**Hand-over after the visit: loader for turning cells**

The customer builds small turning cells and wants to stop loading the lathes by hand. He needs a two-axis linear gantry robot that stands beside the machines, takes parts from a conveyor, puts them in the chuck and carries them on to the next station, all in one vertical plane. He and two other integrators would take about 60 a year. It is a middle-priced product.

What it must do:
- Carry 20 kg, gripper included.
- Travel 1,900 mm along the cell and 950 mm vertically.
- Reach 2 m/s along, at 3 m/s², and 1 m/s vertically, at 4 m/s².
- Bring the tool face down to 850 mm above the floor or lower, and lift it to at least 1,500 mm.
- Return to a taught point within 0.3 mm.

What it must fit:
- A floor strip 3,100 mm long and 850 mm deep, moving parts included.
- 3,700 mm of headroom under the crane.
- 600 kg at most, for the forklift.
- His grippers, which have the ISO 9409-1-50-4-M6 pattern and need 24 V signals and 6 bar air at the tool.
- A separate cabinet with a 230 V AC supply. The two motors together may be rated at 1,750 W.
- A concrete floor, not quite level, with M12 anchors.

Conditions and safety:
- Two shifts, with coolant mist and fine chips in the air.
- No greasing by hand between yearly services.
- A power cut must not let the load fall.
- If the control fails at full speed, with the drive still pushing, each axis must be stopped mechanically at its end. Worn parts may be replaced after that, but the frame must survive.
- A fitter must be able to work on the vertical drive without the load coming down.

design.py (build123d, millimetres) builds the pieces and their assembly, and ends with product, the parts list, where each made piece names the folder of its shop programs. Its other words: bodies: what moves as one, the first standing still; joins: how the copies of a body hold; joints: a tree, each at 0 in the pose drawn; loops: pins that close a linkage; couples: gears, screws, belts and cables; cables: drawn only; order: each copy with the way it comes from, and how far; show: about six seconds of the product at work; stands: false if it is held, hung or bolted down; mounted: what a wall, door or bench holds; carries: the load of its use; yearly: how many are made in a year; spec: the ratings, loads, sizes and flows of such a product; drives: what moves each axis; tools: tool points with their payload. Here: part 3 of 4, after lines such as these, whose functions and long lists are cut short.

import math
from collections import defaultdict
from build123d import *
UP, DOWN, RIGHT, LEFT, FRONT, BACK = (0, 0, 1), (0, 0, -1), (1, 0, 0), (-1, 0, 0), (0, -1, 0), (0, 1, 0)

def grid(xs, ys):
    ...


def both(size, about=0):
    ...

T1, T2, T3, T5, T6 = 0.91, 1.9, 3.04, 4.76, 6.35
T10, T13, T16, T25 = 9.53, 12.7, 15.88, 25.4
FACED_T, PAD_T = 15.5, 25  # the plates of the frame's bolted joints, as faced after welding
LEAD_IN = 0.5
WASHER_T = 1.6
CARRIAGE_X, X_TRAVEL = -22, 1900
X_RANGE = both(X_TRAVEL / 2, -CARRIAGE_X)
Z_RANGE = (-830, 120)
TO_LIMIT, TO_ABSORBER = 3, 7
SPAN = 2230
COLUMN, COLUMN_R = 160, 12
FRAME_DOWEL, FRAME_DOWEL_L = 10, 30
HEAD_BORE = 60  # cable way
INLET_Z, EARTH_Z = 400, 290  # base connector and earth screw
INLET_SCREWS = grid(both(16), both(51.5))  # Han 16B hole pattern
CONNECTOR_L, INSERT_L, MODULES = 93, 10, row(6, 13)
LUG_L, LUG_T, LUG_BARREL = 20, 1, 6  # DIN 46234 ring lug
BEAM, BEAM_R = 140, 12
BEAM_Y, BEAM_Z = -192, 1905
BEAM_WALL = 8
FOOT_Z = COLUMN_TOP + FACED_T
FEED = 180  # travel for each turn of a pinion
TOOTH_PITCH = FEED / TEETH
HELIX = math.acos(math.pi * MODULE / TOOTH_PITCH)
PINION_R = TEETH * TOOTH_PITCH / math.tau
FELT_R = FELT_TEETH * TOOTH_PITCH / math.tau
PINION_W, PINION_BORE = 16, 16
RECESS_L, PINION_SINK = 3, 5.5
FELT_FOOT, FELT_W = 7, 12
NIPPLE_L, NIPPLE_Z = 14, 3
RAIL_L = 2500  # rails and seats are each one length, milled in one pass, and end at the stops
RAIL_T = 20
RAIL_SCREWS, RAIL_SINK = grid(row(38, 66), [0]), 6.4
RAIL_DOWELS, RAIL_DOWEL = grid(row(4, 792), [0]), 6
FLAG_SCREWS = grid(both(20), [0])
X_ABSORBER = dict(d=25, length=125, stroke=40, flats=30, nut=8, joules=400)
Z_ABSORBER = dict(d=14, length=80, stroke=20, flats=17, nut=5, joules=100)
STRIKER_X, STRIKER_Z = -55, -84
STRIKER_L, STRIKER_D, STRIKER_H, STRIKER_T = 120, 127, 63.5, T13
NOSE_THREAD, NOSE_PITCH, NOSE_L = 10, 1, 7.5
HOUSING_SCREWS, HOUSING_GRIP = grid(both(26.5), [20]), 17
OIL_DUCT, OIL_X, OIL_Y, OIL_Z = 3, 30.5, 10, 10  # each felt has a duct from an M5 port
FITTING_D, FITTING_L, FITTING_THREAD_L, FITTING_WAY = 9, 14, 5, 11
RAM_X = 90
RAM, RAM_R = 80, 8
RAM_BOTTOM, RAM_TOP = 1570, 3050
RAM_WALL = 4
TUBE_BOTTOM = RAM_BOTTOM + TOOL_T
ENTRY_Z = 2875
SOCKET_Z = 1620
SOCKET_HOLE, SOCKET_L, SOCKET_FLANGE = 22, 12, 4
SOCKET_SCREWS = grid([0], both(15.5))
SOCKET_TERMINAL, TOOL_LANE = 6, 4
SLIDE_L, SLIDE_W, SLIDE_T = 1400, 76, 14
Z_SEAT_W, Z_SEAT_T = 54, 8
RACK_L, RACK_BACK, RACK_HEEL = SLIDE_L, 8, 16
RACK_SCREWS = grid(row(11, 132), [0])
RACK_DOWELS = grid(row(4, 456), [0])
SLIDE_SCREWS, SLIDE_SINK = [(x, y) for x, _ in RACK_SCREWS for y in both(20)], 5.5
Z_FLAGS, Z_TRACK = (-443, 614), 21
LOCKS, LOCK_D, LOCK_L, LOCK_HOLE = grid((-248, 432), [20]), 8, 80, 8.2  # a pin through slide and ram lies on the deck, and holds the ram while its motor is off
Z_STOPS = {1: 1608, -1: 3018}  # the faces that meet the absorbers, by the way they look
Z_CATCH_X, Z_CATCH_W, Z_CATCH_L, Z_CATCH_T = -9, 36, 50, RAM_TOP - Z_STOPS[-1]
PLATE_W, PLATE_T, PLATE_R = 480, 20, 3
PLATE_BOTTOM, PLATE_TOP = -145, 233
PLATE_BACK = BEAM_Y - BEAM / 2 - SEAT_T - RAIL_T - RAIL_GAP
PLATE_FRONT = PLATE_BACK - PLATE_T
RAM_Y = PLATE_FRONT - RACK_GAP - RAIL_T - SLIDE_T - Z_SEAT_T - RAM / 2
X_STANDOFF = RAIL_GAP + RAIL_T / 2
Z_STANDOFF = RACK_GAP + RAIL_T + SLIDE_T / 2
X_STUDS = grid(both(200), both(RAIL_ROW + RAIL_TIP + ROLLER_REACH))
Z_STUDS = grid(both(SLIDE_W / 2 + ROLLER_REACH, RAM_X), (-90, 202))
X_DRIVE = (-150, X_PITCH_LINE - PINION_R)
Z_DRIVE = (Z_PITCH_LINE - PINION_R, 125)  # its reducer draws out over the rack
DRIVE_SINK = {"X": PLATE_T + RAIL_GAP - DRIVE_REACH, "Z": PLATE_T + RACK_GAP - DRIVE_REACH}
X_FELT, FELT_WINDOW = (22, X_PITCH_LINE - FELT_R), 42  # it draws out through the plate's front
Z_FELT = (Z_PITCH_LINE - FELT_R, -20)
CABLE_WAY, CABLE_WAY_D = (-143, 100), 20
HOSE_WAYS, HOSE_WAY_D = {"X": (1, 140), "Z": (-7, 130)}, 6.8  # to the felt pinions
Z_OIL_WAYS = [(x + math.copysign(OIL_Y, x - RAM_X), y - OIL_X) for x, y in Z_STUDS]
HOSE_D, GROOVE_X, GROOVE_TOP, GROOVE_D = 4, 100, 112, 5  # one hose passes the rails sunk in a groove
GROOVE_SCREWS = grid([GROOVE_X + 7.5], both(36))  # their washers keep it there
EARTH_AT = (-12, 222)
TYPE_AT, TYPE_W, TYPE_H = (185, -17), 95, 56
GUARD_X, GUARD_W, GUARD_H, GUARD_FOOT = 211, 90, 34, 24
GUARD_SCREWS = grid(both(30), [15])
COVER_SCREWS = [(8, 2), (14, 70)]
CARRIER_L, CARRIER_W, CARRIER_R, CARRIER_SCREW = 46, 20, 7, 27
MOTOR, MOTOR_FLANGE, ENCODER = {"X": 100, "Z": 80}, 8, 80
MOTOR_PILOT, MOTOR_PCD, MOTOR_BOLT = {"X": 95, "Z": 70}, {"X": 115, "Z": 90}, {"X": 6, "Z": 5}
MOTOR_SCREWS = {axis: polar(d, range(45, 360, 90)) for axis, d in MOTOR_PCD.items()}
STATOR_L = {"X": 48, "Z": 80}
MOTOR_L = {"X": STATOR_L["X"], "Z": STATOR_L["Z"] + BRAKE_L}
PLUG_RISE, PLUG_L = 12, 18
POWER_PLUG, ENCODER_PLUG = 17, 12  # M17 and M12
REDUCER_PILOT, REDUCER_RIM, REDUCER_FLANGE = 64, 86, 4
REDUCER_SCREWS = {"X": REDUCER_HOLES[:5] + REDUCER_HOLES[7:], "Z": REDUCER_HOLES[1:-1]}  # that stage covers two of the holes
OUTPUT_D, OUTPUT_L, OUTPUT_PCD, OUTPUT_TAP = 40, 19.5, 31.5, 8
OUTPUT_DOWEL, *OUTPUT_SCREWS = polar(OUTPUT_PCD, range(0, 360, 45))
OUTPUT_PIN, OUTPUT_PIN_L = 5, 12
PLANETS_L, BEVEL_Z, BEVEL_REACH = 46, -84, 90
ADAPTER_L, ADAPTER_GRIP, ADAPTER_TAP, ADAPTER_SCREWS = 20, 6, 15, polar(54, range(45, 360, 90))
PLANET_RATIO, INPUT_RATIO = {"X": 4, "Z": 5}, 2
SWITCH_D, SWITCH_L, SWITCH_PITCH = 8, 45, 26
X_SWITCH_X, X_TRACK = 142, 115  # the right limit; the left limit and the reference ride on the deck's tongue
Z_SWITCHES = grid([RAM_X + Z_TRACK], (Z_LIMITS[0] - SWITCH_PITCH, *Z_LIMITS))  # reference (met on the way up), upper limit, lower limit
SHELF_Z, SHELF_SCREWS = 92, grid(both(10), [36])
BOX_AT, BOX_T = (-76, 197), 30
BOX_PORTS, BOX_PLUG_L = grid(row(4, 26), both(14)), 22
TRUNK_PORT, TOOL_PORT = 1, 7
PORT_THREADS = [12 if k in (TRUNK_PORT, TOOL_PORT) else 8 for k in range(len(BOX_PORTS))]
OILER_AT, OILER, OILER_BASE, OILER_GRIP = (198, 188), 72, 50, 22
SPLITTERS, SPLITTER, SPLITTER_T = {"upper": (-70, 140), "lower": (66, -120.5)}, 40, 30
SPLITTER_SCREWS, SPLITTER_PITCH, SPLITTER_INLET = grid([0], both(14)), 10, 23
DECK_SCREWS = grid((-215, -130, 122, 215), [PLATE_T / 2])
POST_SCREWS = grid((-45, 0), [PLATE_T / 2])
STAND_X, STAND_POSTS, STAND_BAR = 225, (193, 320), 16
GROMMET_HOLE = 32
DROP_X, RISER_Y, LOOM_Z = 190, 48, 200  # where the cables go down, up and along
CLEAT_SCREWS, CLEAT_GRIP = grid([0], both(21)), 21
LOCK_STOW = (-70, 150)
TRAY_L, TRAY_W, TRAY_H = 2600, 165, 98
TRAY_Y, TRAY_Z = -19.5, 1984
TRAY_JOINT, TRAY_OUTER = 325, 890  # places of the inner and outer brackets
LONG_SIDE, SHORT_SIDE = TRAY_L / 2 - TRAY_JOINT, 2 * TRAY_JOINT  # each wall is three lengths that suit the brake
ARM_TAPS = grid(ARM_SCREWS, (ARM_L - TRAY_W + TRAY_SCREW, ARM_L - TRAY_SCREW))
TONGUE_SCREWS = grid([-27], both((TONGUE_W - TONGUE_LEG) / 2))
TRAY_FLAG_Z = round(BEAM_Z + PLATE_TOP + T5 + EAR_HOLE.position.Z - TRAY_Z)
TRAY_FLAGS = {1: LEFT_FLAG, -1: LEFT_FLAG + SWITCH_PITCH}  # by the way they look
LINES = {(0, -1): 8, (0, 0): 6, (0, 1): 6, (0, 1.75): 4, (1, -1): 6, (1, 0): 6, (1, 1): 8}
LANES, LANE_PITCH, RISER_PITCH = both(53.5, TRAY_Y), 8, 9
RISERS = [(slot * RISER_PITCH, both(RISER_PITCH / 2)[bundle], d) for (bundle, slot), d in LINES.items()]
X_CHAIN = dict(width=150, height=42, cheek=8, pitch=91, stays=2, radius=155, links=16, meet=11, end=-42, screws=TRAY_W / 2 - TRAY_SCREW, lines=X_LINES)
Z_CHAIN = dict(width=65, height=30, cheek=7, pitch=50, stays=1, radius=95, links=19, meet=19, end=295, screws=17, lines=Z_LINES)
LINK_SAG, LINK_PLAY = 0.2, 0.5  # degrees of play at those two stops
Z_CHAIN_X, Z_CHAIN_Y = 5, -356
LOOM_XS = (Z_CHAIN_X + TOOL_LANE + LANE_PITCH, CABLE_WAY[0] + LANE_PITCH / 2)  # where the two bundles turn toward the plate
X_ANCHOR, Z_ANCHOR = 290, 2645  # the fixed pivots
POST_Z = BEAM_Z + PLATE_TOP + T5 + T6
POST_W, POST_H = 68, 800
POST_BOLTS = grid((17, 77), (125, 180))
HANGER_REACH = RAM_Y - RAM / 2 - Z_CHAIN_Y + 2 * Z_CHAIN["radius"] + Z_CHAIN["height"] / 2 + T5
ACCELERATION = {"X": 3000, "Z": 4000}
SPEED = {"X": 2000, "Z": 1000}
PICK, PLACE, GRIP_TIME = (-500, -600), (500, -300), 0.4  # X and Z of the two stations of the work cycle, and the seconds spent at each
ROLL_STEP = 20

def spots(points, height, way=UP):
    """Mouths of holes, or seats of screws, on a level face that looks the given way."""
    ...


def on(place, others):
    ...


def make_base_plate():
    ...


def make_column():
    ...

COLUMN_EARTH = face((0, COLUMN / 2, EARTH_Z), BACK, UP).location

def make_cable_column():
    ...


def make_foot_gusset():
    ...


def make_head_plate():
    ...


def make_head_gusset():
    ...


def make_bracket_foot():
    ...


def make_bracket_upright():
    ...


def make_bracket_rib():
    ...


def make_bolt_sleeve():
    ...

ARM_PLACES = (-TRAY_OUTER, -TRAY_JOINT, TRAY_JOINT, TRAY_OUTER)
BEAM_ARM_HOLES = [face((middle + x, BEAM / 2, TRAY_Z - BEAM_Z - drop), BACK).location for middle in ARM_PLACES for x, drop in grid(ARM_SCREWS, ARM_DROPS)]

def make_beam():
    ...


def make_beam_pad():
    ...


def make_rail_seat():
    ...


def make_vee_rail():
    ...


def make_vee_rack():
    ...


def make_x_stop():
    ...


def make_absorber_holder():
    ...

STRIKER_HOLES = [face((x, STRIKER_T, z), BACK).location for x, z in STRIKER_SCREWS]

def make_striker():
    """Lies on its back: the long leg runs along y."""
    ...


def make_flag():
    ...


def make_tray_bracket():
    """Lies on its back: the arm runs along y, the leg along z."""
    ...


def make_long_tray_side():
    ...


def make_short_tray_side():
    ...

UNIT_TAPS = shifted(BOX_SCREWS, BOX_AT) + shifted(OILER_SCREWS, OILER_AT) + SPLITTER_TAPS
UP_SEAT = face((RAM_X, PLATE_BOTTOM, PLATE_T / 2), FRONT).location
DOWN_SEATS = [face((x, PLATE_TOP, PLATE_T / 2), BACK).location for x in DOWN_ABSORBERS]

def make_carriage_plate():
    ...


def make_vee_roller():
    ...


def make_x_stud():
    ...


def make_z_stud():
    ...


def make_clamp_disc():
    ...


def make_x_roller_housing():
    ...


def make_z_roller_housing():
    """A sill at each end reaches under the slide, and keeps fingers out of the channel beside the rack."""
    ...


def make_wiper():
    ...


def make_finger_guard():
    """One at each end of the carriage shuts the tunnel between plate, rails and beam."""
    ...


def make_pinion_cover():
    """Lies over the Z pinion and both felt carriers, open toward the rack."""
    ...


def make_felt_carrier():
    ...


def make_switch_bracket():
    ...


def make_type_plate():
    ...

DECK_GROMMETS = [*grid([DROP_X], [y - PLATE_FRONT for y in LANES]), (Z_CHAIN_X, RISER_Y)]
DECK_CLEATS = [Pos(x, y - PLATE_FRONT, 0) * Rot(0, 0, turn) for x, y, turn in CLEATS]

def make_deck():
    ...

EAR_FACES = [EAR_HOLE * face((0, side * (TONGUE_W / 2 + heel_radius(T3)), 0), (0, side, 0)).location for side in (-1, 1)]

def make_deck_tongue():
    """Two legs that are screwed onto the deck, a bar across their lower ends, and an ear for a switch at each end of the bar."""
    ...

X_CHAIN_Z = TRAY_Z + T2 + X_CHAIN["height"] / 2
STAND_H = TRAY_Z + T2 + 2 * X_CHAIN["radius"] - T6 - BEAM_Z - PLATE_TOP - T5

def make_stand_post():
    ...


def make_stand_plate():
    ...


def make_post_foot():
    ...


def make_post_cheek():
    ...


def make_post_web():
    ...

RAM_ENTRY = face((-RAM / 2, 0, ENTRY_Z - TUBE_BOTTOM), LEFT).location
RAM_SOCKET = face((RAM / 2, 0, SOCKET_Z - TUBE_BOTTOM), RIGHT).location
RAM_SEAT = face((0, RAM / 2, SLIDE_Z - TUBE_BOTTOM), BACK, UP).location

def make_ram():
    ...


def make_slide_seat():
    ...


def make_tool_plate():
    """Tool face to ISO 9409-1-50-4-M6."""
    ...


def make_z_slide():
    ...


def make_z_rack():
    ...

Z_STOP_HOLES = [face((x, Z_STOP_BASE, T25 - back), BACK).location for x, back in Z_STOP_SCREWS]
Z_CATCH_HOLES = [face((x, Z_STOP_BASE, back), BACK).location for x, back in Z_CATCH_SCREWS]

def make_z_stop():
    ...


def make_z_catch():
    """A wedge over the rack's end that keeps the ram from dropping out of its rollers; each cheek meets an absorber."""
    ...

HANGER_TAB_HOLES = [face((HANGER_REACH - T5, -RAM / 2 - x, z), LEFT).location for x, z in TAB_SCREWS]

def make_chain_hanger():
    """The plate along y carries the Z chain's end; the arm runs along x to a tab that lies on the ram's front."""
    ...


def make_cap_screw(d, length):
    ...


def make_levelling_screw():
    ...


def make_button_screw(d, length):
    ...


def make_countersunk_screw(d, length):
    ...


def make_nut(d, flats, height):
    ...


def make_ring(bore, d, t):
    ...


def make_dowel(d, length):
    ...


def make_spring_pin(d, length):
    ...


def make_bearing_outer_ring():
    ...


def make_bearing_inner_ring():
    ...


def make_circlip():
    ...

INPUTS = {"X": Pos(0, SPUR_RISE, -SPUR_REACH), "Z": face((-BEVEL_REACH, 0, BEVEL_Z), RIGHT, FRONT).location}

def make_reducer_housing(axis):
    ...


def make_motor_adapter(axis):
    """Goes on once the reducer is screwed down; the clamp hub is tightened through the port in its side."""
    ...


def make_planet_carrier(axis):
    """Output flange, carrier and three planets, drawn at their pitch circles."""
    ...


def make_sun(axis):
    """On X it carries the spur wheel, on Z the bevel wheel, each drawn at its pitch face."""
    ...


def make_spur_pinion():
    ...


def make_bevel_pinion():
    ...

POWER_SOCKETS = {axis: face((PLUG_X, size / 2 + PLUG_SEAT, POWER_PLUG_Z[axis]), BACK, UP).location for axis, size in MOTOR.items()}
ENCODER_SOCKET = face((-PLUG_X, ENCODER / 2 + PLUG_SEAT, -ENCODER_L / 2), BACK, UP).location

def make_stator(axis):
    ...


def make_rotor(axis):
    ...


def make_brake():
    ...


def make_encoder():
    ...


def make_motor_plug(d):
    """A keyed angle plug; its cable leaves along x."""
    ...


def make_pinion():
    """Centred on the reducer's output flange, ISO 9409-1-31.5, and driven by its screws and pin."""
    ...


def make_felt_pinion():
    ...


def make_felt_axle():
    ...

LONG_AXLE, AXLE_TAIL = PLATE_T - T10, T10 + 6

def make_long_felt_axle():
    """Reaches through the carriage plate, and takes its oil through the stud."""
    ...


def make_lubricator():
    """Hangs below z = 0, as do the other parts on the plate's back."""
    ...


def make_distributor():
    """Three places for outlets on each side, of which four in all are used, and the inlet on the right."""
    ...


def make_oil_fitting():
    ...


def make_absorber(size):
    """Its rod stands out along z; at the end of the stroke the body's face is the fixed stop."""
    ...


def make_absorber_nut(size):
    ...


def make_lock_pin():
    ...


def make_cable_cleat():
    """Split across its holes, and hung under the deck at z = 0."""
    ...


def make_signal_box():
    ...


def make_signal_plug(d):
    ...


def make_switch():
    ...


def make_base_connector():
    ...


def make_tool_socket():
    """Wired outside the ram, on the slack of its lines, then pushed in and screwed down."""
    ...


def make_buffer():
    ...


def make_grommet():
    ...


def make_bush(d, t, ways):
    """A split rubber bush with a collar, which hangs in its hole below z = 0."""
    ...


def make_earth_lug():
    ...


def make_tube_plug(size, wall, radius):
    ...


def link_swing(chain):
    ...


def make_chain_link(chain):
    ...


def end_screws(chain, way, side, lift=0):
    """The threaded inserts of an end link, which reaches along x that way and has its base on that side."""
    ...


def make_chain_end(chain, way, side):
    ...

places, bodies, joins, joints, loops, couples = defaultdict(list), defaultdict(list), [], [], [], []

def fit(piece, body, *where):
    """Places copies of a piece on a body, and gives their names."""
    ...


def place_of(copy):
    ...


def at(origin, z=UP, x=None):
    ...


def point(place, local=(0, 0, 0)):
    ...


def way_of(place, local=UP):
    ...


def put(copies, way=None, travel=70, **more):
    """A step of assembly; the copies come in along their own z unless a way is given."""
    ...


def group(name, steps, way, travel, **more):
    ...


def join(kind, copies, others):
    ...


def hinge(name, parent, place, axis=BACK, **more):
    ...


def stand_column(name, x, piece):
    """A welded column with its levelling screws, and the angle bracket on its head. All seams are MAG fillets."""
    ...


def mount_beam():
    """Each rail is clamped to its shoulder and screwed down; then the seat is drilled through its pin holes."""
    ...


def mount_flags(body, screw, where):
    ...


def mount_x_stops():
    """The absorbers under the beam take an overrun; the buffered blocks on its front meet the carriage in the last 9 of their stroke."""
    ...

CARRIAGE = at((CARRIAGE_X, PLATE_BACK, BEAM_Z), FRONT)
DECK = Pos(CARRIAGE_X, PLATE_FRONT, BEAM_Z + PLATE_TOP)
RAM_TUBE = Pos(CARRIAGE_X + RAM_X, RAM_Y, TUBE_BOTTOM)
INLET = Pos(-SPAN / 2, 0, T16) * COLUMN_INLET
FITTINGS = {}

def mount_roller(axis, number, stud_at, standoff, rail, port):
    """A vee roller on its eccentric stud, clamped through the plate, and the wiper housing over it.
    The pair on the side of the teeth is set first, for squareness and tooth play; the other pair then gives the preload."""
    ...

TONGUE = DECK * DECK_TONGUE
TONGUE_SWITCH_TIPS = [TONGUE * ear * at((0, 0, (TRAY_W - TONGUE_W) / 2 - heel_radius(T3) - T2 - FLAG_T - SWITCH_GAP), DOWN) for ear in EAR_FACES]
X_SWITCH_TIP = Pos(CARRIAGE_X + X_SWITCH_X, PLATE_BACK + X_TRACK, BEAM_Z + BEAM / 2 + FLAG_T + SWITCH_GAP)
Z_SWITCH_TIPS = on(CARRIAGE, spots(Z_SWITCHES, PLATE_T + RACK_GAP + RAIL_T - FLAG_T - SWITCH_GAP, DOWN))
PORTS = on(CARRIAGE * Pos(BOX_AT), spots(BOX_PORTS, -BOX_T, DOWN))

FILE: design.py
def build_carriage():
    """Built on the bench, then run onto the rails from the beam's right end."""
    plate, label = fit("Carriage plate", "carriage", CARRIAGE), fit("Type plate", "carriage", CARRIAGE * Pos(*TYPE_AT, PLATE_T))
    join("glue", label, plate)
    shelf = Pos(CARRIAGE_X + X_SWITCH_X, PLATE_BACK, BEAM_Z + SHELF_Z)
    steps = [put(plate), put(label), put(fit("Switch bracket", "carriage", shelf), BACK),
             put(fit("Button screw M5x10", "carriage", *[shelf * at((x, T3, z), BACK) for x, z in SHELF_SCREWS]))]
    for k, (x, y) in enumerate(Z_STUDS):
        steps += mount_roller("Z", k + 1, CARRIAGE * at((x, y, PLATE_T), UP, BACK if x < RAM_X else FRONT), Z_STANDOFF, "Z slide-1", int(x > RAM_X))
    for k, (x, y) in enumerate(X_STUDS):
        steps += mount_roller("X", k + 1, CARRIAGE * at((x, y, 0), DOWN, LEFT if y > 0 else RIGHT), X_STANDOFF, "Vee rack-1" if y > 0 else "Vee rail-1", int(x * y > 0))
    guards = [CARRIAGE * at((side * GUARD_X, 0, 0), DOWN, (0, side, 0)) for side in (-1, 1)]
    steps += [put(fit("Finger guard", "carriage", *guards)),
              put(fit("Button screw M5x10", "carriage", *[guard * spot for guard in guards for spot in spots(GUARD_SCREWS, T2)]))]
    steps += [put(fit("Switch", "carriage", X_SWITCH_TIP)),
              put(fit("Switch nut", "carriage", *on(shelf, spots([(0, X_TRACK)], T3)))), put(fit("Switch nut", "carriage", *on(shelf, spots([(0, X_TRACK)], 0, DOWN)))),
              put(fit("Switch", "carriage", *Z_SWITCH_TIPS)), put(fit("Switch nut", "carriage", *on(CARRIAGE, spots(Z_SWITCHES, 0, DOWN)))),
              put(fit("Signal box", "carriage", CARRIAGE * Pos(BOX_AT)) + fit("Lubricator", "carriage", CARRIAGE * Pos(OILER_AT)), BACK),
              put(fit("Oil distributor", "carriage", *[CARRIAGE * Pos(middle) for middle in SPLITTERS.values()]), BACK),
              put(fit("Screw M5x30", "carriage", *on(CARRIAGE, spots(UNIT_TAPS, -OILER_GRIP, DOWN)))),
              put(fit("Wide washer M6", "carriage", *on(CARRIAGE, spots(GROOVE_SCREWS, 0, DOWN)))),
              put(fit("Button screw M6x10", "carriage", *on(CARRIAGE, spots(GROOVE_SCREWS, -WASHER_T, DOWN)))),
              put([fit(f"Signal plug M{d}", "carriage", place)[0] for place, d in zip(PORTS, PORT_THREADS)])]
    striker, seat = at((CARRIAGE_X + STRIKER_X, PLATE_BACK, BEAM_Z + STRIKER_Z), DOWN, LEFT), CARRIAGE * UP_SEAT
    nose = Z_STOPS[-1] + Z_RANGE[0] - TO_ABSORBER - Z_ABSORBER["stroke"] - BEAM_Z - PLATE_TOP
    steps += [put(fit("Striker", "carriage", striker), BACK), put(fit("Screw M8x25", "carriage", *on(striker, STRIKER_HOLES))),
              put(fit("Z down absorber", "carriage", *[CARRIAGE * mouth * Pos(0, 0, nose) for mouth in DOWN_SEATS]), travel=Z_ABSORBER["length"]),
              put(fit("Absorber nut M14", "carriage", *on(CARRIAGE, DOWN_SEATS))),
              put(fit("Z up absorber", "carriage", seat * Pos(0, 0, Z_ABSORBER["nut"])), travel=Z_ABSORBER["length"]), put(fit("Absorber nut M14", "carriage", seat))]
    return group("carriage", steps, RIGHT, 1650)


def build_ram():
    """Slide and rack are clamped to their ribs, screwed down and pinned on the bench.
    The ram is then lowered through its rollers; the lower stop goes on last."""
    seat_at = RAM_TUBE * RAM_SEAT
    tube, seat, tool = fit("Ram", "ram", RAM_TUBE), fit("Slide seat", "ram", seat_at), fit("Tool plate", "ram", RAM_TUBE * at((0, 0, 0), DOWN))
    plug = fit("Ram plug", "ram", RAM_TUBE * Pos(0, 0, RAM_TOP - TUBE_BOTTOM))
    join("weld", seat + tool, tube)
    join("press", plug, tube)
    slide, back = seat_at * Pos(0, 0, Z_SEAT_T), RAM_TUBE * Pos(0, RAM / 2 + Z_SEAT_T, -TUBE_BOTTOM)
    stops = [[put(fit(piece, "ram", stop), BACK), put(fit("Screw M8x20", "ram", *on(stop, mouths)))]
             for piece, stop, mouths in (("Z stop", back * Pos(0, 0, Z_STOPS[1] - T25), Z_STOP_HOLES), ("Z catch", back * Pos(Z_CATCH_X, 0, Z_STOPS[-1]), Z_CATCH_HOLES))]
    steps = [put(tube), put(seat), put(tool), put(fit("Z slide", "ram", slide)),
             put(fit("Screw M5x16", "ram", *on(seat_at, spots(SLIDE_SCREWS, Z_SEAT_T + SLIDE_T - SLIDE_SINK)))),
             put(fit("Z rack", "ram", seat_at * Pos(0, 0, Z_SEAT_T + SLIDE_T))),
             put(fit("Screw M6x35", "ram", *on(seat_at, spots(RACK_SCREWS, Z_SEAT_T + SLIDE_T + RAIL_T - RAIL_SINK)))),
             put(fit("Spring pin 6x40", "ram", *on(seat_at, spots(RACK_DOWELS, 1)))),
             *mount_flags("ram", "Countersunk screw M4x25", [slide * Pos(x, Z_TRACK, SLIDE_T) for x in Z_FLAGS]),
             put(plug), *stops[1]]
    return group("ram", steps, UP, 700) + stops[0]


def meshed(wheel, z, radius, rack, length):
    """The wheel's place, turned so that its first tooth, at its height z, stands in a gap of the rack."""
    x, _, height = point(rack.inverse() * wheel, (0, 0, z))
    angle = ((height - RAIL_T / 2) * math.tan(HELIX) - length / 2 - x) % TOOTH_PITCH / radius
    return at(point(wheel), tuple(way_of(wheel)), way_of(rack, (math.sin(angle), math.cos(angle), 0)))


REDUCERS = {"X": CARRIAGE * at((*X_DRIVE, PLATE_T - DRIVE_SINK["X"]), DOWN, LEFT), "Z": CARRIAGE * Pos(*Z_DRIVE, DRIVE_SINK["Z"])}
MOTORS = {axis: place * INPUTS[axis] for axis, place in REDUCERS.items()}
PLUGS = {axis: on(MOTORS[axis], (POWER_SOCKETS[axis], Pos(0, 0, -MOTOR_L[axis]) * ENCODER_SOCKET)) for axis in "XZ"}

FELT_CARRIERS = {axis: CARRIAGE * at((*spot, PLATE_T), UP, LEFT) for axis, spot in (("X", X_FELT), ("Z", Z_FELT))}
FELT_AXLES = {"X": CARRIAGE * at((*X_FELT, LONG_AXLE), DOWN), "Z": FELT_CARRIERS["Z"]}
RACKS = {"X": ("Vee rack-1", RAIL_L), "Z": ("Z rack-1", RACK_L)}


def mount_felt_pinion(axis, piece, lift):
    """With its carrier it goes in from the plate's front, and one screw holds it."""
    name, axle, carrier, (rack, length) = f"{axis} felt pinion", FELT_AXLES[axis], FELT_CARRIERS[axis], RACKS[axis]
    wheel = fit("Felt pinion", name, meshed(axle * Pos(0, 0, lift), FELT_FOOT, FELT_R, place_of(rack), length))
    hinge(name, "carriage", axle, FRONT)
    couples.append({"follows": name, "drive": axis, "ratio": math.degrees(1 / FELT_R), "between": [wheel[0], rack]})
    return [*group(name, [put(fit("Felt carrier", "carriage", carrier * Pos(0, 0, -T10))), put(fit(piece, "carriage", axle) + wheel)], FRONT, 60),
            put(fit("Countersunk screw M6x20", "carriage", carrier * Pos(CARRIER_SCREW, 0, 0)))]


def mount_drive(axis):
    reducer, motor, output, rotor, (rack, length) = REDUCERS[axis], MOTORS[axis], f"{axis} pinion", f"{axis} rotor", RACKS[axis]
    shaft, away, back = meshed(reducer, OUTPUT_L - RECESS_L, PINION_R, place_of(rack), length), way_of(reducer, DOWN), way_of(motor, DOWN)
    middle, (first, adapter, about, sense) = f"{axis} sun", {"X": ("X spur pinion", "X motor adapter", FRONT, -1), "Z": ("Z bevel pinion", "Motor adapter", RIGHT, 1)}[axis]
    carrier, sun, spindle = fit(f"{axis} planet carrier", output, shaft), fit(f"{axis} sun", middle, reducer), fit(f"{axis} rotor", rotor, motor)
    pinion, hub = fit("Pinion", output, shaft * Pos(0, 0, OUTPUT_L - RECESS_L)), fit(first, rotor, reducer)
    unit = fit(f"{axis} reducer housing", "carriage", reducer) + fit(f"{axis} output bearing", "carriage", reducer * Pos(0, 0, -8)) + carrier + sun + hub
    case = fit(f"{axis} stator", "carriage", motor) + fit(f"{axis} encoder", "carriage", motor * Pos(0, 0, -MOTOR_L[axis]))
    pin = fit("Spring pin 5x12", output, shaft * Pos(*OUTPUT_DOWEL, OUTPUT_L - OUTPUT_PIN_L / 2 + LEAD_IN))
    hinge(output, "carriage", reducer, FRONT)
    hinge(middle, "carriage", reducer * Pos(0, 0, -PLANETS_L), FRONT)
    hinge(rotor, "carriage", motor, about)
    couples.append({"follows": output, "drive": axis, "ratio": 360 / FEED, "between": [pinion[0], rack]})
    couples.append({"follows": middle, "drive": output, "ratio": PLANET_RATIO[axis], "between": sun + carrier, "unit": True})
    couples.append({"follows": rotor, "drive": middle, "ratio": sense * INPUT_RATIO, "between": hub + sun, "unit": True})
    if axis == "Z":
        case += fit("Z brake", "carriage", motor * Pos(0, 0, -STATOR_L[axis]))
    join("clamp", hub, spindle)
    join("press", pin, carrier)
    gearing = [put(unit), put(pinion), put(pin), put(fit("Screw M5x14", output, *on(shaft, spots(OUTPUT_SCREWS, OUTPUT_L - RECESS_L + PINION_W - PINION_SINK))))]
    return [*group(f"{axis} gearing", gearing, away, 60, path=[list(Vector(away) * out) for out in (PINION_W + 1, 40)], lead=-FEED / math.tan(HELIX), at=point(reducer)),
            put(fit("Screw M4x12", "carriage", *on(reducer, spots(REDUCER_SCREWS[axis], -REDUCER_FLANGE, DOWN))), travel=130),
            put(fit(adapter, "carriage", motor), back, 40), put(fit("Screw M4x12", "carriage", *on(motor, spots(ADAPTER_SCREWS, ADAPTER_L - ADAPTER_GRIP, DOWN)))),
            put(case + spindle, back, 250), put(fit(f"Screw M{MOTOR_BOLT[axis]}x20", "carriage", *on(motor, spots(MOTOR_SCREWS[axis], -MOTOR_FLANGE, DOWN))), travel=160),
            put(fit("Power plug", "carriage", PLUGS[axis][0]) + fit("Encoder plug", "carriage", PLUGS[axis][1]), travel=30)]


def mount_pinion_cover():
    front = CARRIAGE * Pos(0, 0, PLATE_T)
    return [put(fit("Pinion cover", "carriage", front)), put(fit("Screw M4x25", "carriage", *on(front, spots(COVER_SCREWS, HOUSING_GRIP))))]


EARTH_POINTS = {"frame": Pos(-SPAN / 2, 0, T16) * COLUMN_EARTH, "carriage": CARRIAGE * at((*EARTH_AT, 0), DOWN, FRONT)}


def mount_earth(body):
    """A screw of its own, on a spot that is masked from the coat."""
    return [put(fit("Earth lug", body, EARTH_POINTS[body])), put(fit("Button screw M6x10", body, EARTH_POINTS[body] * Pos(0, 0, LUG_T)))]


def mount_bush(piece, body, place, wall):
    bush = fit(piece, body, place)
    join("press", bush, [wall])
    return put(bush)


def mount_tray():
    arms = [at((x, BEAM_Y + BEAM / 2, TRAY_Z), DOWN, LEFT) for x in ARM_PLACES]
    walls = [Pos(0, TRAY_Y, TRAY_Z) * Rot(0, 0, turn) * Pos(0, -TRAY_W / 2, 0) for turn in (0, 180)]
    steps = [put(fit("Tray bracket", "frame", *arms), BACK),
             put(fit("Screw M8x16", "frame", *[Pos(0, BEAM_Y + T6, BEAM_Z) * hole for hole in BEAM_ARM_HOLES])),
             put(fit("Short tray side", "frame", *walls)),
             put(fit("Long tray side", "frame", *[wall * Pos(x, 0, 0) for wall in walls for x in both(TRAY_JOINT + LONG_SIDE / 2)])),
             put(fit("Button screw M5x8", "frame", *[arm * spot for arm in arms for spot in spots(ARM_TAPS, -T2, DOWN)]))]
    for side, x in TRAY_FLAGS.items():
        flag = at((x, TRAY_Y - side * (TRAY_W / 2 - T2), TRAY_Z + TRAY_FLAG_Z), (0, side, 0))
        steps += [*mount_flags("frame", "Countersunk screw M4x12", [flag]), put(fit("Nut M4", "frame", *on(flag, spots(FLAG_SCREWS, -T2, DOWN))), travel=10)]
    return steps


def mount_tongue():
    """The nuts set each switch's gap to its flag."""
    steps = [put(fit("Deck tongue", "carriage", TONGUE)), put(fit("Button screw M5x8", "carriage", *on(TONGUE, spots(TONGUE_SCREWS, T3))))]
    for ear, tip in zip(on(TONGUE, EAR_FACES), TONGUE_SWITCH_TIPS):
        steps += [put(fit("Switch", "carriage", tip), way_of(ear)), put(fit("Switch nut", "carriage", ear)),
                  put(fit("Switch nut", "carriage", ear * at((0, 0, -T3), DOWN)), travel=SWITCH_L)]
    return steps


def mount_deck():
    top = DECK * Pos(0, 0, T5)
    deck = fit("Deck", "carriage", DECK)
    post = top * Pos(Z_CHAIN_X, 0, T6)
    foot, cheeks = fit("Post foot", "carriage", top), fit("Post cheek", "carriage", *[post * at((x, 0, 0), RIGHT) for x in (-POST_W / 2 - T5, POST_W / 2)])
    web = fit("Post web", "carriage", post * at((0, Z_CHAIN_Y + Z_CHAIN["height"] / 2 + T3 - PLATE_FRONT, 0), FRONT))
    join("weld", cheeks, foot + web)
    legs = grid([STAND_X], STAND_POSTS)
    steps = [put(deck), *mount_tongue(), put(fit("Grommet", "carriage", *on(DECK, spots(DECK_GROMMETS, 0)))),
             *group("chain post", [put(foot), put(cheeks, UP), put(web)], UP, 60),
             put(fit("Wide washer M6", "carriage", *on(top, spots(POST_BOLTS, T6)))), put(fit("Screw M6x25", "carriage", *on(top, spots(POST_BOLTS, T6 + WASHER_T)))),
             put(fit("Lock nut M6", "carriage", *on(DECK, spots(POST_BOLTS, 0, DOWN)))),
             put(fit("Stand post", "carriage", *on(top, spots(legs, 0)))), put(fit("Button screw M6x16", "carriage", *on(DECK, spots(legs, 0, DOWN)))),
             put(fit("Stand plate", "carriage", top * Pos(0, 0, STAND_H))), put(fit("Countersunk screw M6x16", "carriage", *on(top, spots(legs, STAND_H + T6))))]
    steps += [put(fit("Cable cleat", "carriage", *on(DECK, DECK_CLEATS)), DOWN),
              put(fit("Screw M4x25", "carriage", *[DECK * cleat * spot for cleat in DECK_CLEATS for spot in spots(CLEAT_SCREWS, -CLEAT_GRIP, DOWN)]))]
    pin = fit("Lock pin", "carriage", top * Pos(LOCK_STOW))
    join("rests", pin, deck)
    return [*group("deck", steps, UP, 90, path=[[0, 0, 90], [0, 600, 0]]),
            put(fit("Button screw M6x16", "carriage", *on(top, spots(DECK_SCREWS, 0)))), put(fit("Button screw M6x20", "carriage", *on(top, spots(POST_SCREWS, T6)))),
            put(pin, travel=LOCK_L)]


def mount_tool_socket():
    socket = RAM_TUBE * RAM_SOCKET
    return [put(fit("Tool socket", "ram", socket)), put(fit("Button screw M4x10", "ram", *on(socket, spots(SOCKET_SCREWS, SOCKET_FLANGE))))]


def mount_hanger():
    hanger = RAM_TUBE * at((-RAM / 2, -RAM / 2 - HANGER_REACH, ENTRY_Z - TUBE_BOTTOM), UP, BACK)
    return [mount_bush("Ram grommet", "ram", RAM_TUBE * RAM_ENTRY, "Ram-1"),
            put(fit("Chain hanger", "ram", hanger), FRONT), put(fit("Button screw M6x10", "ram", *on(hanger, HANGER_TAB_HOLES)))]


def chain_lay(chain, travel=0):
    """Pivot and heading of each link and of the moving end: a straight run, a half circle, a straight run back."""
    pitch, radius = chain["pitch"], chain["radius"]

    def track(length, run):
        turn = min(max(length - run, 0) / radius, math.pi)
        return (min(length, run) + radius * math.sin(turn) - max(length - run - math.pi * radius, 0), radius - radius * math.cos(turn))

    run = (chain["links"] * pitch - math.pi * radius + chain["end"] + travel) / 2
    for _ in range(6):
        pivots, length = [(0, 0)], 0
        for _ in range(chain["links"]):
            for _ in range(6):
                length += pitch - math.dist(track(length, run), pivots[-1])
            pivots.append(track(length, run))
        run += (chain["end"] + travel - pivots[-1][0]) / 2
    return pivots, [math.degrees(math.atan2(abs(b[1] - a[1]), b[0] - a[0])) for a, b in zip(pivots, pivots[1:])] + [180]


def chain_bends(chain, travel=0):
    headings = chain_lay(chain, travel)[1]
    return [b - a for a, b in zip([0] + headings, headings)]


def hang_chain(axis, chain, anchor, fixed, moving, side, sheets):
    """Both end links are screwed through the sheets that carry them; from each, the links are sprung open and snapped on until they meet."""
    pins, bends, meet = [anchor * Pos(u, 0, v) * Rot(0, -heading, 0) for (u, v), heading in zip(*chain_lay(chain))], chain_bends(chain), chain["meet"]
    names, end = [fixed, *[f"{axis} link {k + 1}" for k in range(chain["links"])], moving], pins[-1]
    links = [fit(f"{axis} chain link", name, pin) for name, pin in zip(names[1:-1], pins)]
    steps = [put(fit(f"{axis} chain fixed end", fixed, anchor), path=[way_of(anchor, move) for move in ((0, 0, 20), (300, 0, 0), (0, 0, 120))]),
             put(fit("Button screw M5x10", fixed, *on(anchor, end_screws(chain, -1, -1, sheets[0]))), travel=30),
             put(fit(f"{axis} chain moving end", moving, end), way_of(end, (0, 0, -side))),
             put(fit("Button screw M5x12", moving, *on(end, end_screws(chain, 1, side, sheets[1]))), travel=30)]
    for k in [*range(meet), *reversed(range(meet, chain["links"]))]:
        pin, parent, pivot = (k, names[k], FRONT) if k < meet else (k + 1, names[k + 2], BACK)
        steps.append({"put": links[k], "in_place": "opened"})
        sag = 0 if parent == fixed else LINK_SAG  # the first link lies on the sheet under the fixed end
        hinge(names[k + 1], parent, pins[pin], way_of(anchor, pivot), range=[-sag - bends[pin], link_swing(chain) - bends[pin]], limp=True)
    loops.append({"between": names[meet:meet + 2], "at": point(pins[meet]), "axis": way_of(anchor, FRONT)})
    return steps


joints += [{"name": "X", "type": "slide", "on": "frame", "moves": "carriage", "at": point(CARRIAGE, (0, 0, -X_STANDOFF)), "axis": RIGHT, "range": X_RANGE},
           {"name": "Z", "type": "slide", "on": "carriage", "moves": "ram", "at": point(CARRIAGE, (RAM_X, 55, PLATE_T + Z_STANDOFF)), "axis": UP, "range": Z_RANGE}]
frame_steps = stand_column("left", -SPAN / 2, "Cable column") + stand_column("right", SPAN / 2, "Column") + mount_beam()
carriage_steps, ram_steps = build_carriage(), build_ram()
carriage_steps[0]["steps"] += [*mount_felt_pinion("X", "Long felt axle", LONG_AXLE), *mount_felt_pinion("Z", "Felt axle", 0), *mount_earth("carriage"),
                               mount_bush("Plate grommet", "carriage", CARRIAGE * at((*CABLE_WAY, 0), DOWN), "Carriage plate-1")]
frame_steps += [mount_bush("Column grommet", "frame", Pos(-SPAN / 2, 0, FOOT_Z + FACED_T), "Bracket foot-1"), *mount_earth("frame")]
order = [*frame_steps, *carriage_steps, *mount_x_stops(), *ram_steps, *mount_drive("X"), *mount_drive("Z"),
         *mount_pinion_cover(), *mount_tray(), *mount_deck(), *mount_hanger(),
         *hang_chain("X", X_CHAIN, Pos(X_ANCHOR, TRAY_Y, X_CHAIN_Z), "frame", "carriage", 1, (T2, T6)),
         *hang_chain("Z", Z_CHAIN, at((CARRIAGE_X + Z_CHAIN_X, Z_CHAIN_Y, Z_ANCHOR), FRONT, UP), "carriage", "ram", -1, (T3, T5)),
         *mount_tool_socket(), put(fit("Base connector", "frame", INLET)),
         put(fit("Screw M4x10", "frame", *on(INLET, spots(INLET_SCREWS, 4))))]
for dowel, count, carriers in (("Dowel 10x30", 2, ["Head plate-1", "Head plate-2", "Beam pad-1", "Beam pad-2"]),
                               ("Spring pin 6x28", len(RAIL_DOWELS), ["Rail seat-1", "Rail seat-2"]),
                               ("Spring pin 6x40", len(RACK_DOWELS), ["Slide seat-1"])):
    joins += [[f"{dowel}-{k + 1}", carriers[k // count], "press"] for k in range(count * len(carriers))]


# ---------------------------------------------------------------- cables and hoses
def route(body, d, corners):
    """Straight runs between the corners, joined by bends of a little over three diameters' radius."""
    corners = [Vector(*corner) for corner in corners]
    ways = [(b - a).normalized() for a, b in zip(corners, corners[1:])]
    marks = [(corners[0], ways[0])]
    for corner, before, after in zip(corners[1:], ways, ways[1:]):
        reach = 3.15 * d * math.tan(math.radians(before.get_angle(after)) / 2)
        marks += [(corner - before * reach, before), (corner + after * reach, after)]
    return [[body, [round(v, 2) for v in spot], [round(v, 4) for v in way]] for spot, way in marks + [(corners[-1], ways[-1])]]


def through_chain(axis, chain, lane):
    return [[f"{axis} link {k + 1}", point(link, (chain["pitch"] / 2, lane, 0)), way_of(link, RIGHT)] for k, link in enumerate(places[f"{axis} chain link"])]


def aboard(x, y, z):
    """A point of the carriage: x and z as on its plate, y as in the whole."""
    return (CARRIAGE_X + x, y, BEAM_Z + z)


def behind(x, z, depth):
    """A point that far behind the carriage plate's back."""
    return aboard(x, PLATE_BACK + depth, z)


def to_the_deck(bundle, slot, terminal=None):
    """Straight out of its module in the base connector, or its terminal there, up the left column, along the tray and through the X chain."""
    lane, x, offset = LANES[bundle] + slot * LANE_PITCH, slot * RISER_PITCH - SPAN / 2, both(RISER_PITCH / 2)[bundle]
    u, v = terminal or (slot * RISER_PITCH, MODULES[3 * bundle + slot + 1])
    inlet, lying = T16 + INLET_Z + v, TRAY_Z + 10
    rise, fan = both(18, TRAY_Y)[bundle] + slot * LANE_PITCH, 75 - SPAN / 2
    corners = [(u - SPAN / 2, COLUMN / 2 - INSERT_L, inlet), (x, offset, inlet),
               (x, offset, FOOT_Z + 40), (x, rise, FOOT_Z + 120), (x, rise, lying + 12), (fan, rise, lying + 12),
               (fan + 90, lane, lying), (X_ANCHOR - 180, lane, lying), (X_ANCHOR - 90, lane, X_CHAIN_Z), (X_ANCHOR - 25, lane, X_CHAIN_Z)]
    return route("frame", LINES[bundle, slot], corners) + through_chain("X", X_CHAIN, lane - TRAY_Y)


UPPER_RUN = X_CHAIN_Z + 2 * X_CHAIN["radius"] - BEAM_Z


def main_line(bundle, slot, onward, beyond=(), finish="black rubber"):
    """On from the X chain, down through the deck."""
    d, lane = LINES[bundle, slot], LANES[bundle] + slot * LANE_PITCH
    corners = [aboard(DROP_X + 55, lane, UPPER_RUN), aboard(DROP_X, lane, UPPER_RUN), aboard(DROP_X, lane, LOOM_Z), (onward[0][0], lane, onward[0][2]), *onward]
    return cable(d, finish, [*to_the_deck(bundle, slot), *route("carriage", d, corners), *beyond])


def lug_tail(body, beyond=0, lift=0):
    return point(EARTH_POINTS[body], (LUG_L + beyond, 0, LUG_BARREL / 2 + lift))


def earth_lines(bundle, slot):
    """From the base connector's earth terminals to the column, and to the carriage plate."""
    d, lane, gap = LINES[bundle, slot], LANES[bundle] + slot * LANE_PITCH, INLET_Z - CONNECTOR_L / 2 - EARTH_Z - LUG_L
    short = [lug_tail("frame", gap, 10), lug_tail("frame", gap - 8, 10), lug_tail("frame", 8), lug_tail("frame")]
    x, forward, foot = DROP_X + RISER_PITCH, loom_x(bundle, slot), lug_tail("carriage", 14)
    corners = [aboard(DROP_X + 55, lane, UPPER_RUN), aboard(x, lane, UPPER_RUN), aboard(x, lane, UPPER_RUN - 40), aboard(x, LANES[bundle], UPPER_RUN - 80),
               aboard(x, LANES[bundle] + 5, LOOM_Z + 26), aboard(x, lane + 2, LOOM_Z), aboard(x - 60, lane, LOOM_Z), aboard(forward, lane, LOOM_Z),
               behind(forward, LOOM_Z, 160), (foot[0], PLATE_BACK + 125, foot[2]), foot, lug_tail("carriage")]
    return [cable(d, "green plastic", route("frame", d, short)),
            cable(d, "black rubber", to_the_deck(bundle, slot, (14, MODULES[0])) + route("carriage", d, corners))]


def plug_tail(axis, k):
    return point(PLUGS[axis][k], (PLUG_L, 0, PLUG_RISE))


def loom_x(bundle, slot):
    return LOOM_XS[bundle] - slot * LANE_PITCH


def to_x_motor(k, x):
    tail = plug_tail("X", k)
    return [behind(x, LOOM_Z, 30), behind(x, CABLE_WAY[1], 30), aboard(x, PLATE_FRONT - 9, CABLE_WAY[1]), (tail[0], point(MOTORS["X"], (0, 0, ADAPTER_L / 2))[1], tail[2]), tail]


def to_z_motor(k, x):
    tail = plug_tail("Z", k)
    return [aboard(x, tail[1], LOOM_Z), (CARRIAGE_X + x, *tail[1:]), tail]


def to_the_box(x):
    return [behind(x, LOOM_Z, 160), port(TRUNK_PORT, 45), port(TRUNK_PORT)]


def up_the_post(lane):
    x, y = CARRIAGE_X + Z_CHAIN_X + lane, PLATE_FRONT + RISER_Y
    return [(x, y, BEAM_Z + LOOM_Z), (x, y, POST_Z + 110), (x, Z_CHAIN_Y, POST_Z + 235), (x, Z_CHAIN_Y, Z_ANCHOR - 25)]


def down_the_ram(lane):
    """Through the Z chain, behind its hanger into the ram, and down to the tool socket."""
    x, y, middle = CARRIAGE_X + Z_CHAIN_X + lane, Z_CHAIN_Y - 2 * Z_CHAIN["radius"], CARRIAGE_X + RAM_X
    corners = [(x, y, Z_ANCHOR + Z_CHAIN["end"] - 25), (x, y, ENTRY_Z - 25), (x, RAM_Y - lane, ENTRY_Z), (middle, RAM_Y - lane, ENTRY_Z),
               (middle, RAM_Y - lane, SOCKET_Z), (middle + RAM / 2 - SOCKET_L + SOCKET_TERMINAL, RAM_Y - lane, SOCKET_Z)]
    return through_chain("Z", Z_CHAIN, -lane) + route("ram", 6, corners)


def port(k, out=0):
    return point(PORTS[k], (0, 0, BOX_PLUG_L + out))


def tool_lead(k, lane):
    turn = port(k, 45)
    return route("carriage", 6, [port(k), turn, aboard(Z_CHAIN_X + lane, turn[1], LOOM_Z), *up_the_post(lane)]) + down_the_ram(lane)


LEAD_Z = 176  # the switch leads cross over the Z reducer, tied to each other


def switch_lead(start, k):
    """From the last of its first corners along the plate to a port of the box."""
    x, y, z = port(k)[0], start[-1][1], BEAM_Z + LEAD_Z
    return cable(3, "black rubber", route("carriage", 3, [*start, (x + 22, y, z), (x, y, port(k)[2]), port(k)]))


def x_switch_lead(tip, k, depth):
    x, y, z = point(tip, (0, 0, SWITCH_L))
    return switch_lead([(x, y, z), (x, y, z + 15), (x, PLATE_BACK + depth, BEAM_Z + LEAD_Z)], k)


def tongue_switch_lead(tip, k, depth, lane):
    """Up between the tongue's legs, and forward close under the deck."""
    (x, y, z), middle, under, turn = point(tip, (0, 0, SWITCH_L)), TRAY_Y + lane, PLATE_TOP - 3, X_SWITCH_X - lane
    return switch_lead([(x, y, z), (x, middle, z), aboard(PLATE_W / 2 + 50, middle, LOOM_Z), aboard(PLATE_W / 2 - 10, middle, under), aboard(turn, middle, under),
                        behind(turn, under, depth + 60), behind(turn, LEAD_Z, depth)], k)


def z_switch_lead(tip, k, depth):
    x, y, z = point(tip, (0, 0, SWITCH_L))
    return switch_lead([(x, y, z), (x, PLATE_BACK + depth, z), (x - 20, PLATE_BACK + depth, BEAM_Z + LEAD_Z)], k)


def oil_hoses():
    """From the lubricator to both distributors, all eight roller housings and both felt pinions."""
    left, low = (middle - OILER / 2 for middle in OILER_AT)
    front, sunk, clear, over = -PLATE_T, HOSE_D / 2 - GROOVE_D, OILER_BASE - 6, STRIKER_T + 14

    def outlet(name, side, place, out=0, depth=OIL_Z):
        return behind(SPLITTERS[name][0] + side * (SPLITTER / 2 + out), SPLITTERS[name][1] + place * SPLITTER_PITCH, depth)

    def inlet(name, out=0):
        return outlet(name, 1, -1, out, SPLITTER_INLET)

    def into(axis, number):
        return [point(FITTINGS[axis, number], (0, 0, FITTING_L + out)) for out in (PLATE_T - FITTING_L + OIL_Z, 0)]

    turn, right_way = SPLITTERS["lower"][1] - SPLITTER_PITCH, Z_OIL_WAYS[3][1]
    hoses = [
        [behind(left, low + 14, clear), behind(10, low + 14, clear), inlet("upper", 22), inlet("upper")],
        [behind(left + 8, low, clear), behind(left + 8, low - 15, clear), behind(GROOVE_X, low - 15, clear), behind(GROOVE_X, GROOVE_TOP - 14, sunk),
         behind(GROOVE_X, turn, sunk), behind(GROOVE_X, turn, SPLITTER_INLET), inlet("lower")],
        [behind(left + 8, low, OIL_Z), behind(left + 8, low - 14, OIL_Z), behind(131, low - 14, OIL_Z), *into("X", 4)],
        [behind(left, right_way, 38), behind(131, right_way, 38), behind(131, right_way, OIL_Z), *into("Z", 4)],
        [outlet("upper", -1, -1), outlet("upper", -1, -1, 12), *into("X", 2)],
        [outlet("upper", 1, 1), outlet("upper", 1, 1, 40), *into("Z", 2)],
        [outlet("upper", 1, 0), behind(*HOSE_WAYS["X"], OIL_Z), behind(*HOSE_WAYS["X"], front - 19), behind(HOSE_WAYS["X"][0], 55, front - 19),
         behind(*X_FELT, front - 19), point(FELT_AXLES["X"], (0, 0, -AXLE_TAIL))],
        [outlet("upper", 1, -1), behind(*HOSE_WAYS["Z"], OIL_Z), behind(*HOSE_WAYS["Z"], front - 17), behind(HOSE_WAYS["Z"][0], Z_FELT[1], front - NIPPLE_Z),
         point(FELT_AXLES["Z"], (NIPPLE_L, 0, NIPPLE_Z))],
        [outlet("lower", -1, -1), outlet("lower", -1, -1, 10), outlet("lower", -1, -1, 34, over), outlet("lower", -1, -1, 160, over), *into("X", 1)],
        [outlet("lower", -1, 0), *into("Z", 1)],
        [outlet("lower", 1, 0), *into("Z", 3)],
        [outlet("lower", 1, 1), into("X", 3)[1]]]
    return [cable(HOSE_D, "white plastic", route("carriage", HOSE_D, corners)) for corners in hoses]


def cable(d, finish, through):
    return {"d": d, "finish": finish, "through": through}


# ---------------------------------------------------------------- the work cycle
def travel(axis, start, end):
    """A move at the axis's own acceleration and speed, in short steps through which its chain rolls link by link."""
    chain, length, rate = {"X": X_CHAIN, "Z": Z_CHAIN}[axis], abs(end - start), ACCELERATION[axis]
    ramp, count, drawn = min(SPEED[axis] ** 2 / (2 * rate), length / 2), math.ceil(length / ROLL_STEP), chain_bends(chain)

    def clock(gone):
        if gone > length / 2:
            return 2 * clock(length / 2) - clock(length - gone)
        return math.sqrt(2 * min(gone, ramp) / rate) + max(gone - ramp, 0) / SPEED[axis]

    steps, meet = [], chain["meet"]
    for k in range(1, count + 1):
        place = round(start + (end - start) * k / count, 2)
        links = {f"{axis} link {pin + (pin < meet)}": round(bend - drawn[pin], 3) for pin, bend in enumerate(chain_bends(chain, place)) if pin not in (meet - 1, meet)}
        steps.append({"move": {axis: place, **links}, "seconds": round(clock(length * k / count) - clock(length * (k - 1) / count), 3), "steady": True})
    return steps


def dip(depth):
    """Down to a station, a wait for the gripper, and up again."""
    down = travel("Z", 0, depth)
    return [*down, {**down[-1], "seconds": GRIP_TIME}, *travel("Z", depth, 0)]


def copies(piece, shape):
    return [place * shape for place in places[piece]]


if __name__ == "__main__":
    assembly = Compound(children=[
        *copies("Base plate", make_base_plate()),  # Base plate
        *copies("Cable column", make_cable_column()),  # Cable column
        *copies("Head plate", make_head_plate()),  # Head plate
        *copies("Foot gusset", make_foot_gusset()),  # Foot gusset
        *copies("Head gusset", make_head_gusset()),  # Head gusset
        *copies("Bracket foot", make_bracket_foot()),  # Bracket foot
        *copies("Bracket upright", make_bracket_upright()),  # Bracket upright
        *copies("Bracket rib", make_bracket_rib()),  # Bracket rib
        *copies("Levelling screw", make_levelling_screw()),  # Levelling screw
        *copies("Dowel 10x30", make_dowel(FRAME_DOWEL, FRAME_DOWEL_L)),  # Dowel 10x30
        *copies("Screw M12x30", make_cap_screw(12, 30)),  # Screw M12x30
        *copies("Column", make_column()),  # Column
        *copies("Beam", make_beam()),  # Beam
        *copies("Beam pad", make_beam_pad()),  # Beam pad
        *copies("Rail seat", make_rail_seat()),  # Rail seat
        *copies("Beam plug", make_tube_plug(BEAM, BEAM_WALL, BEAM_R)),  # Beam plug
        *copies("Bolt sleeve", make_bolt_sleeve()),  # Bolt sleeve
        *copies("Screw M16x60", make_cap_screw(16, 60)),  # Screw M16x60
        *copies("Vee rack", make_vee_rack()),  # Vee rack
        *copies("Spring pin 6x28", make_spring_pin(6, 28)),  # Spring pin 6x28
        *copies("Screw M6x20", make_cap_screw(6, 20)),  # Screw M6x20
        *copies("Vee rail", make_vee_rail()),  # Vee rail
        *copies("Flag", make_flag()),  # Flag
        *copies("Countersunk screw M4x12", make_countersunk_screw(4, 12)),  # Countersunk screw M4x12
        *copies("Carriage plate", make_carriage_plate()),  # Carriage plate
        *copies("Type plate", make_type_plate()),  # Type plate
        *copies("Vee roller", make_vee_roller()),  # Vee roller
        *copies("Bearing outer ring", make_bearing_outer_ring()),  # Bearing outer ring
        *copies("Z stud", make_z_stud()),  # Z stud
        *copies("Bearing inner ring", make_bearing_inner_ring()),  # Bearing inner ring
        *copies("Z roller housing", make_z_roller_housing()),  # Z roller housing
        *copies("Wiper", make_wiper()),  # Wiper
        *copies("Circlip", make_circlip()),  # Circlip
        *copies("Wide washer M6", make_ring(6.4, 18, WASHER_T)),  # Wide washer M6
        *copies("Button screw M6x10", make_button_screw(6, 10)),  # Button screw M6x10
        *copies("Clamp disc", make_clamp_disc()),  # Clamp disc
        *copies("Countersunk screw M8x20", make_countersunk_screw(8, 20)),  # Countersunk screw M8x20
        *copies("Screw M4x25", make_cap_screw(4, 25)),  # Screw M4x25
        *copies("X stud", make_x_stud()),  # X stud
        *copies("X roller housing", make_x_roller_housing()),  # X roller housing
        *copies("Switch bracket", make_switch_bracket()),  # Switch bracket
        *copies("Button screw M5x10", make_button_screw(5, 10)),  # Button screw M5x10
        *copies("Switch", make_switch()),  # Switch
        *copies("Switch nut", make_nut(8, 13, 4)),  # Switch nut
        *copies("Signal box", make_signal_box()),  # Signal box
        *copies("Lubricator", make_lubricator()),  # Lubricator
        *copies("Screw M5x30", make_cap_screw(5, 30)),  # Screw M5x30
        *copies("Signal plug M8", make_signal_plug(8)),  # Signal plug M8
        *copies("Signal plug M12", make_signal_plug(12)),  # Signal plug M12
        *copies("Ram", make_ram()),  # Ram
        *copies("Slide seat", make_slide_seat()),  # Slide seat
        *copies("Tool plate", make_tool_plate()),  # Tool plate
        *copies("Ram plug", make_tube_plug(RAM, RAM_WALL, RAM_R)),  # Ram plug
        *copies("Z stop", make_z_stop()),  # Z stop
        *copies("Buffer", make_buffer()),  # Buffer
        *copies("Z slide", make_z_slide()),  # Z slide
        *copies("Screw M5x16", make_cap_screw(5, 16)),  # Screw M5x16
        *copies("Z rack", make_z_rack()),  # Z rack
        *copies("Spring pin 6x40", make_spring_pin(6, 40)),  # Spring pin 6x40
        *copies("Screw M6x35", make_cap_screw(6, 35)),  # Screw M6x35
        *copies("Countersunk screw M4x25", make_countersunk_screw(4, 25)),  # Countersunk screw M4x25
        *copies("Tool socket", make_tool_socket()),  # Tool socket
        *copies("Felt pinion", make_felt_pinion()),  # Felt pinion
        *copies("Felt axle", make_felt_axle()),  # Felt axle
        *copies("X stop", make_x_stop()),  # X stop
        *copies("Screw M8x40", make_cap_screw(8, 40)),  # Screw M8x40
        *copies("X planet carrier", make_planet_carrier("X")),  # X planet carrier
        *copies("X sun", make_sun("X")),  # X sun
        *copies("X rotor", make_rotor("X")),  # X rotor
        *copies("X reducer housing", make_reducer_housing("X")),  # X reducer housing
        *copies("X output bearing", make_ring(OUTPUT_D + 0.05, 56, 19)),  # X output bearing
        *copies("X stator", make_stator("X")),  # X stator
        *copies("X encoder", make_encoder()),  # X encoder

        *copies("Pinion", make_pinion()),  # Pinion
        *copies("Screw M5x20", make_cap_screw(5, 20)),  # Screw M5x20
        *copies("Power plug", make_motor_plug(POWER_PLUG)),  # Power plug
        *copies("Encoder plug", make_motor_plug(ENCODER_PLUG)),  # Encoder plug
        *copies("Finger guard", make_finger_guard()),  # Finger guard
        *copies("Pinion cover", make_pinion_cover()),  # Pinion cover
        *copies("Felt carrier", make_felt_carrier()),  # Felt carrier
        *copies("Countersunk screw M6x20", make_countersunk_screw(6, 20)),  # Countersunk screw M6x20
        *copies("Earth lug", make_earth_lug()),  # Earth lug
        *copies("Plate grommet", make_bush(CABLE_WAY_D, PLATE_T, [(0, 0, 16.5)])),  # Plate grommet
        *copies("Ram grommet", make_bush(GROMMET_HOLE, RAM_WALL, [(0, 0, 22)])),  # Ram grommet
        *copies("Column grommet", make_bush(HEAD_BORE, FACED_T, RISERS)),  # Column grommet
        *copies("Deck tongue", make_deck_tongue()),  # Deck tongue
        *copies("Screw M8x20", make_cap_screw(8, 20)),  # Screw M8x20
        *copies("Button screw M4x10", make_button_screw(4, 10)),  # Button screw M4x10
        *copies("Button screw M5x8", make_button_screw(5, 8)),  # Button screw M5x8
        *copies("Button screw M5x12", make_button_screw(5, 12)),  # Button screw M5x12
        *copies("Z planet carrier", make_planet_carrier("Z")),  # Z planet carrier
        *copies("Z sun", make_sun("Z")),  # Z sun
        *copies("Z rotor", make_rotor("Z")),  # Z rotor
        *copies("Z reducer housing", make_reducer_housing("Z")),  # Z reducer housing
        *copies("Z output bearing", make_ring(OUTPUT_D + 0.05, 56, 19)),  # Z output bearing
        *copies("Z stator", make_stator("Z")),  # Z stator
        *copies("Z encoder", make_encoder()),  # Z encoder
        *copies("Z brake", make_brake()),  # Z brake
        *copies("Tray bracket", make_tray_bracket()),  # Tray bracket
        *copies("Screw M8x16", make_cap_screw(8, 16)),  # Screw M8x16
        *copies("Short tray side", make_short_tray_side()),  # Short tray side
        *copies("Long tray side", make_long_tray_side()),  # Long tray side
        *copies("Post foot", make_post_foot()),  # Post foot
        *copies("Post cheek", make_post_cheek()),  # Post cheek
        *copies("Post web", make_post_web()),  # Post web
        *copies("Deck", make_deck()),  # Deck
        *copies("Grommet", make_grommet()),  # Grommet
        *copies("Nut M4", make_nut(4, 7, 3.2)),  # Nut M4
        *copies("Lock nut M6", make_nut(6, 10, 7)),  # Lock nut M6
        *copies("Screw M6x25", make_cap_screw(6, 25)),  # Screw M6x25
        *copies("Stand post", make_stand_post()),  # Stand post
        *copies("Button screw M6x16", make_button_screw(6, 16)),  # Button screw M6x16
        *copies("Stand plate", make_stand_plate()),  # Stand plate
        *copies("Countersunk screw M6x16", make_countersunk_screw(6, 16)),  # Countersunk screw M6x16
        *copies("Button screw M6x20", make_button_screw(6, 20)),  # Button screw M6x20
        *copies("Chain hanger", make_chain_hanger()),  # Chain hanger
        *copies("X chain fixed end", make_chain_end(X_CHAIN, -1, -1)),  # X chain fixed end
        *copies("X chain moving end", make_chain_end(X_CHAIN, 1, 1)),  # X chain moving end
        *copies("X chain link", make_chain_link(X_CHAIN)),  # X chain link
        *copies("Z chain fixed end", make_chain_end(Z_CHAIN, -1, -1)),  # Z chain fixed end
        *copies("Z chain moving end", make_chain_end(Z_CHAIN, 1, -1)),  # Z chain moving end
        *copies("Z chain link", make_chain_link(Z_CHAIN)),  # Z chain link
        *copies("Base connector", make_base_connector()),  # Base connector
        *copies("Screw M4x10", make_cap_screw(4, 10)),  # Screw M4x10
        *copies("Motor adapter", make_motor_adapter("Z")),  # Motor adapter
        *copies("X motor adapter", make_motor_adapter("X")),  # X motor adapter
        *copies("X spur pinion", make_spur_pinion()),  # X spur pinion
        *copies("Z bevel pinion", make_bevel_pinion()),  # Z bevel pinion
        *copies("Screw M4x12", make_cap_screw(4, 12)),  # Screw M4x12
        *copies("Screw M5x14", make_cap_screw(5, 14)),  # Screw M5x14
        *copies("Spring pin 5x12", make_spring_pin(OUTPUT_PIN, OUTPUT_PIN_L)),  # Spring pin 5x12
        *copies("Small washer M10", make_ring(10.5, 18, WASHER_T)),  # Small washer M10
        *copies("Roller nut", make_nut(NOSE_THREAD, 16, 5)),  # Roller nut
        *copies("Long felt axle", make_long_felt_axle()),  # Long felt axle
        *copies("Oil distributor", make_distributor()),  # Oil distributor
        *copies("Oil fitting", make_oil_fitting()),  # Oil fitting
        *copies("Absorber holder", make_absorber_holder()),  # Absorber holder
        *copies("Striker", make_striker()),  # Striker
        *copies("Screw M8x25", make_cap_screw(8, 25)),  # Screw M8x25
        *copies("Z catch", make_z_catch()),  # Z catch
        *copies("X absorber", make_absorber(X_ABSORBER)),  # X absorber
        *copies("Z down absorber", make_absorber(Z_ABSORBER)),  # Z down absorber
        *copies("Z up absorber", make_absorber(Z_ABSORBER)),  # Z up absorber
        *copies("Absorber nut M25", make_absorber_nut(X_ABSORBER)),  # Absorber nut M25
        *copies("Absorber nut M14", make_absorber_nut(Z_ABSORBER)),  # Absorber nut M14
        *copies("Lock pin", make_lock_pin()),  # Lock pin
        *copies("Cable cleat", make_cable_cleat()),  # Cable cleat
    ])


# ---------------------------------------------------------------- the product
GREY, PALE, STONE, ORANGE, BLACK = "#c4c4c0 paint", "#d6d6d6 paint", "#9c9280 paint", "#c8551e paint", "#18181a paint"
S235, S355, C45, AL6061 = "mild steel S235", "structural steel S355", "steel C45", "aluminium 6061-T6"
MOTOR_NAMES = {"X": "AC servo motor 230 V 750 W 2.39 N m 3000 rpm (6000 at most), flat type, 100 flange, with 23 bit multi-turn absolute encoder",
               "Z": "AC servo motor 230 V 1000 W 3.18 N m 3000 rpm (6000 at most), 80 flange, with 23 bit multi-turn absolute encoder and 24 V spring brake 6 N m"}
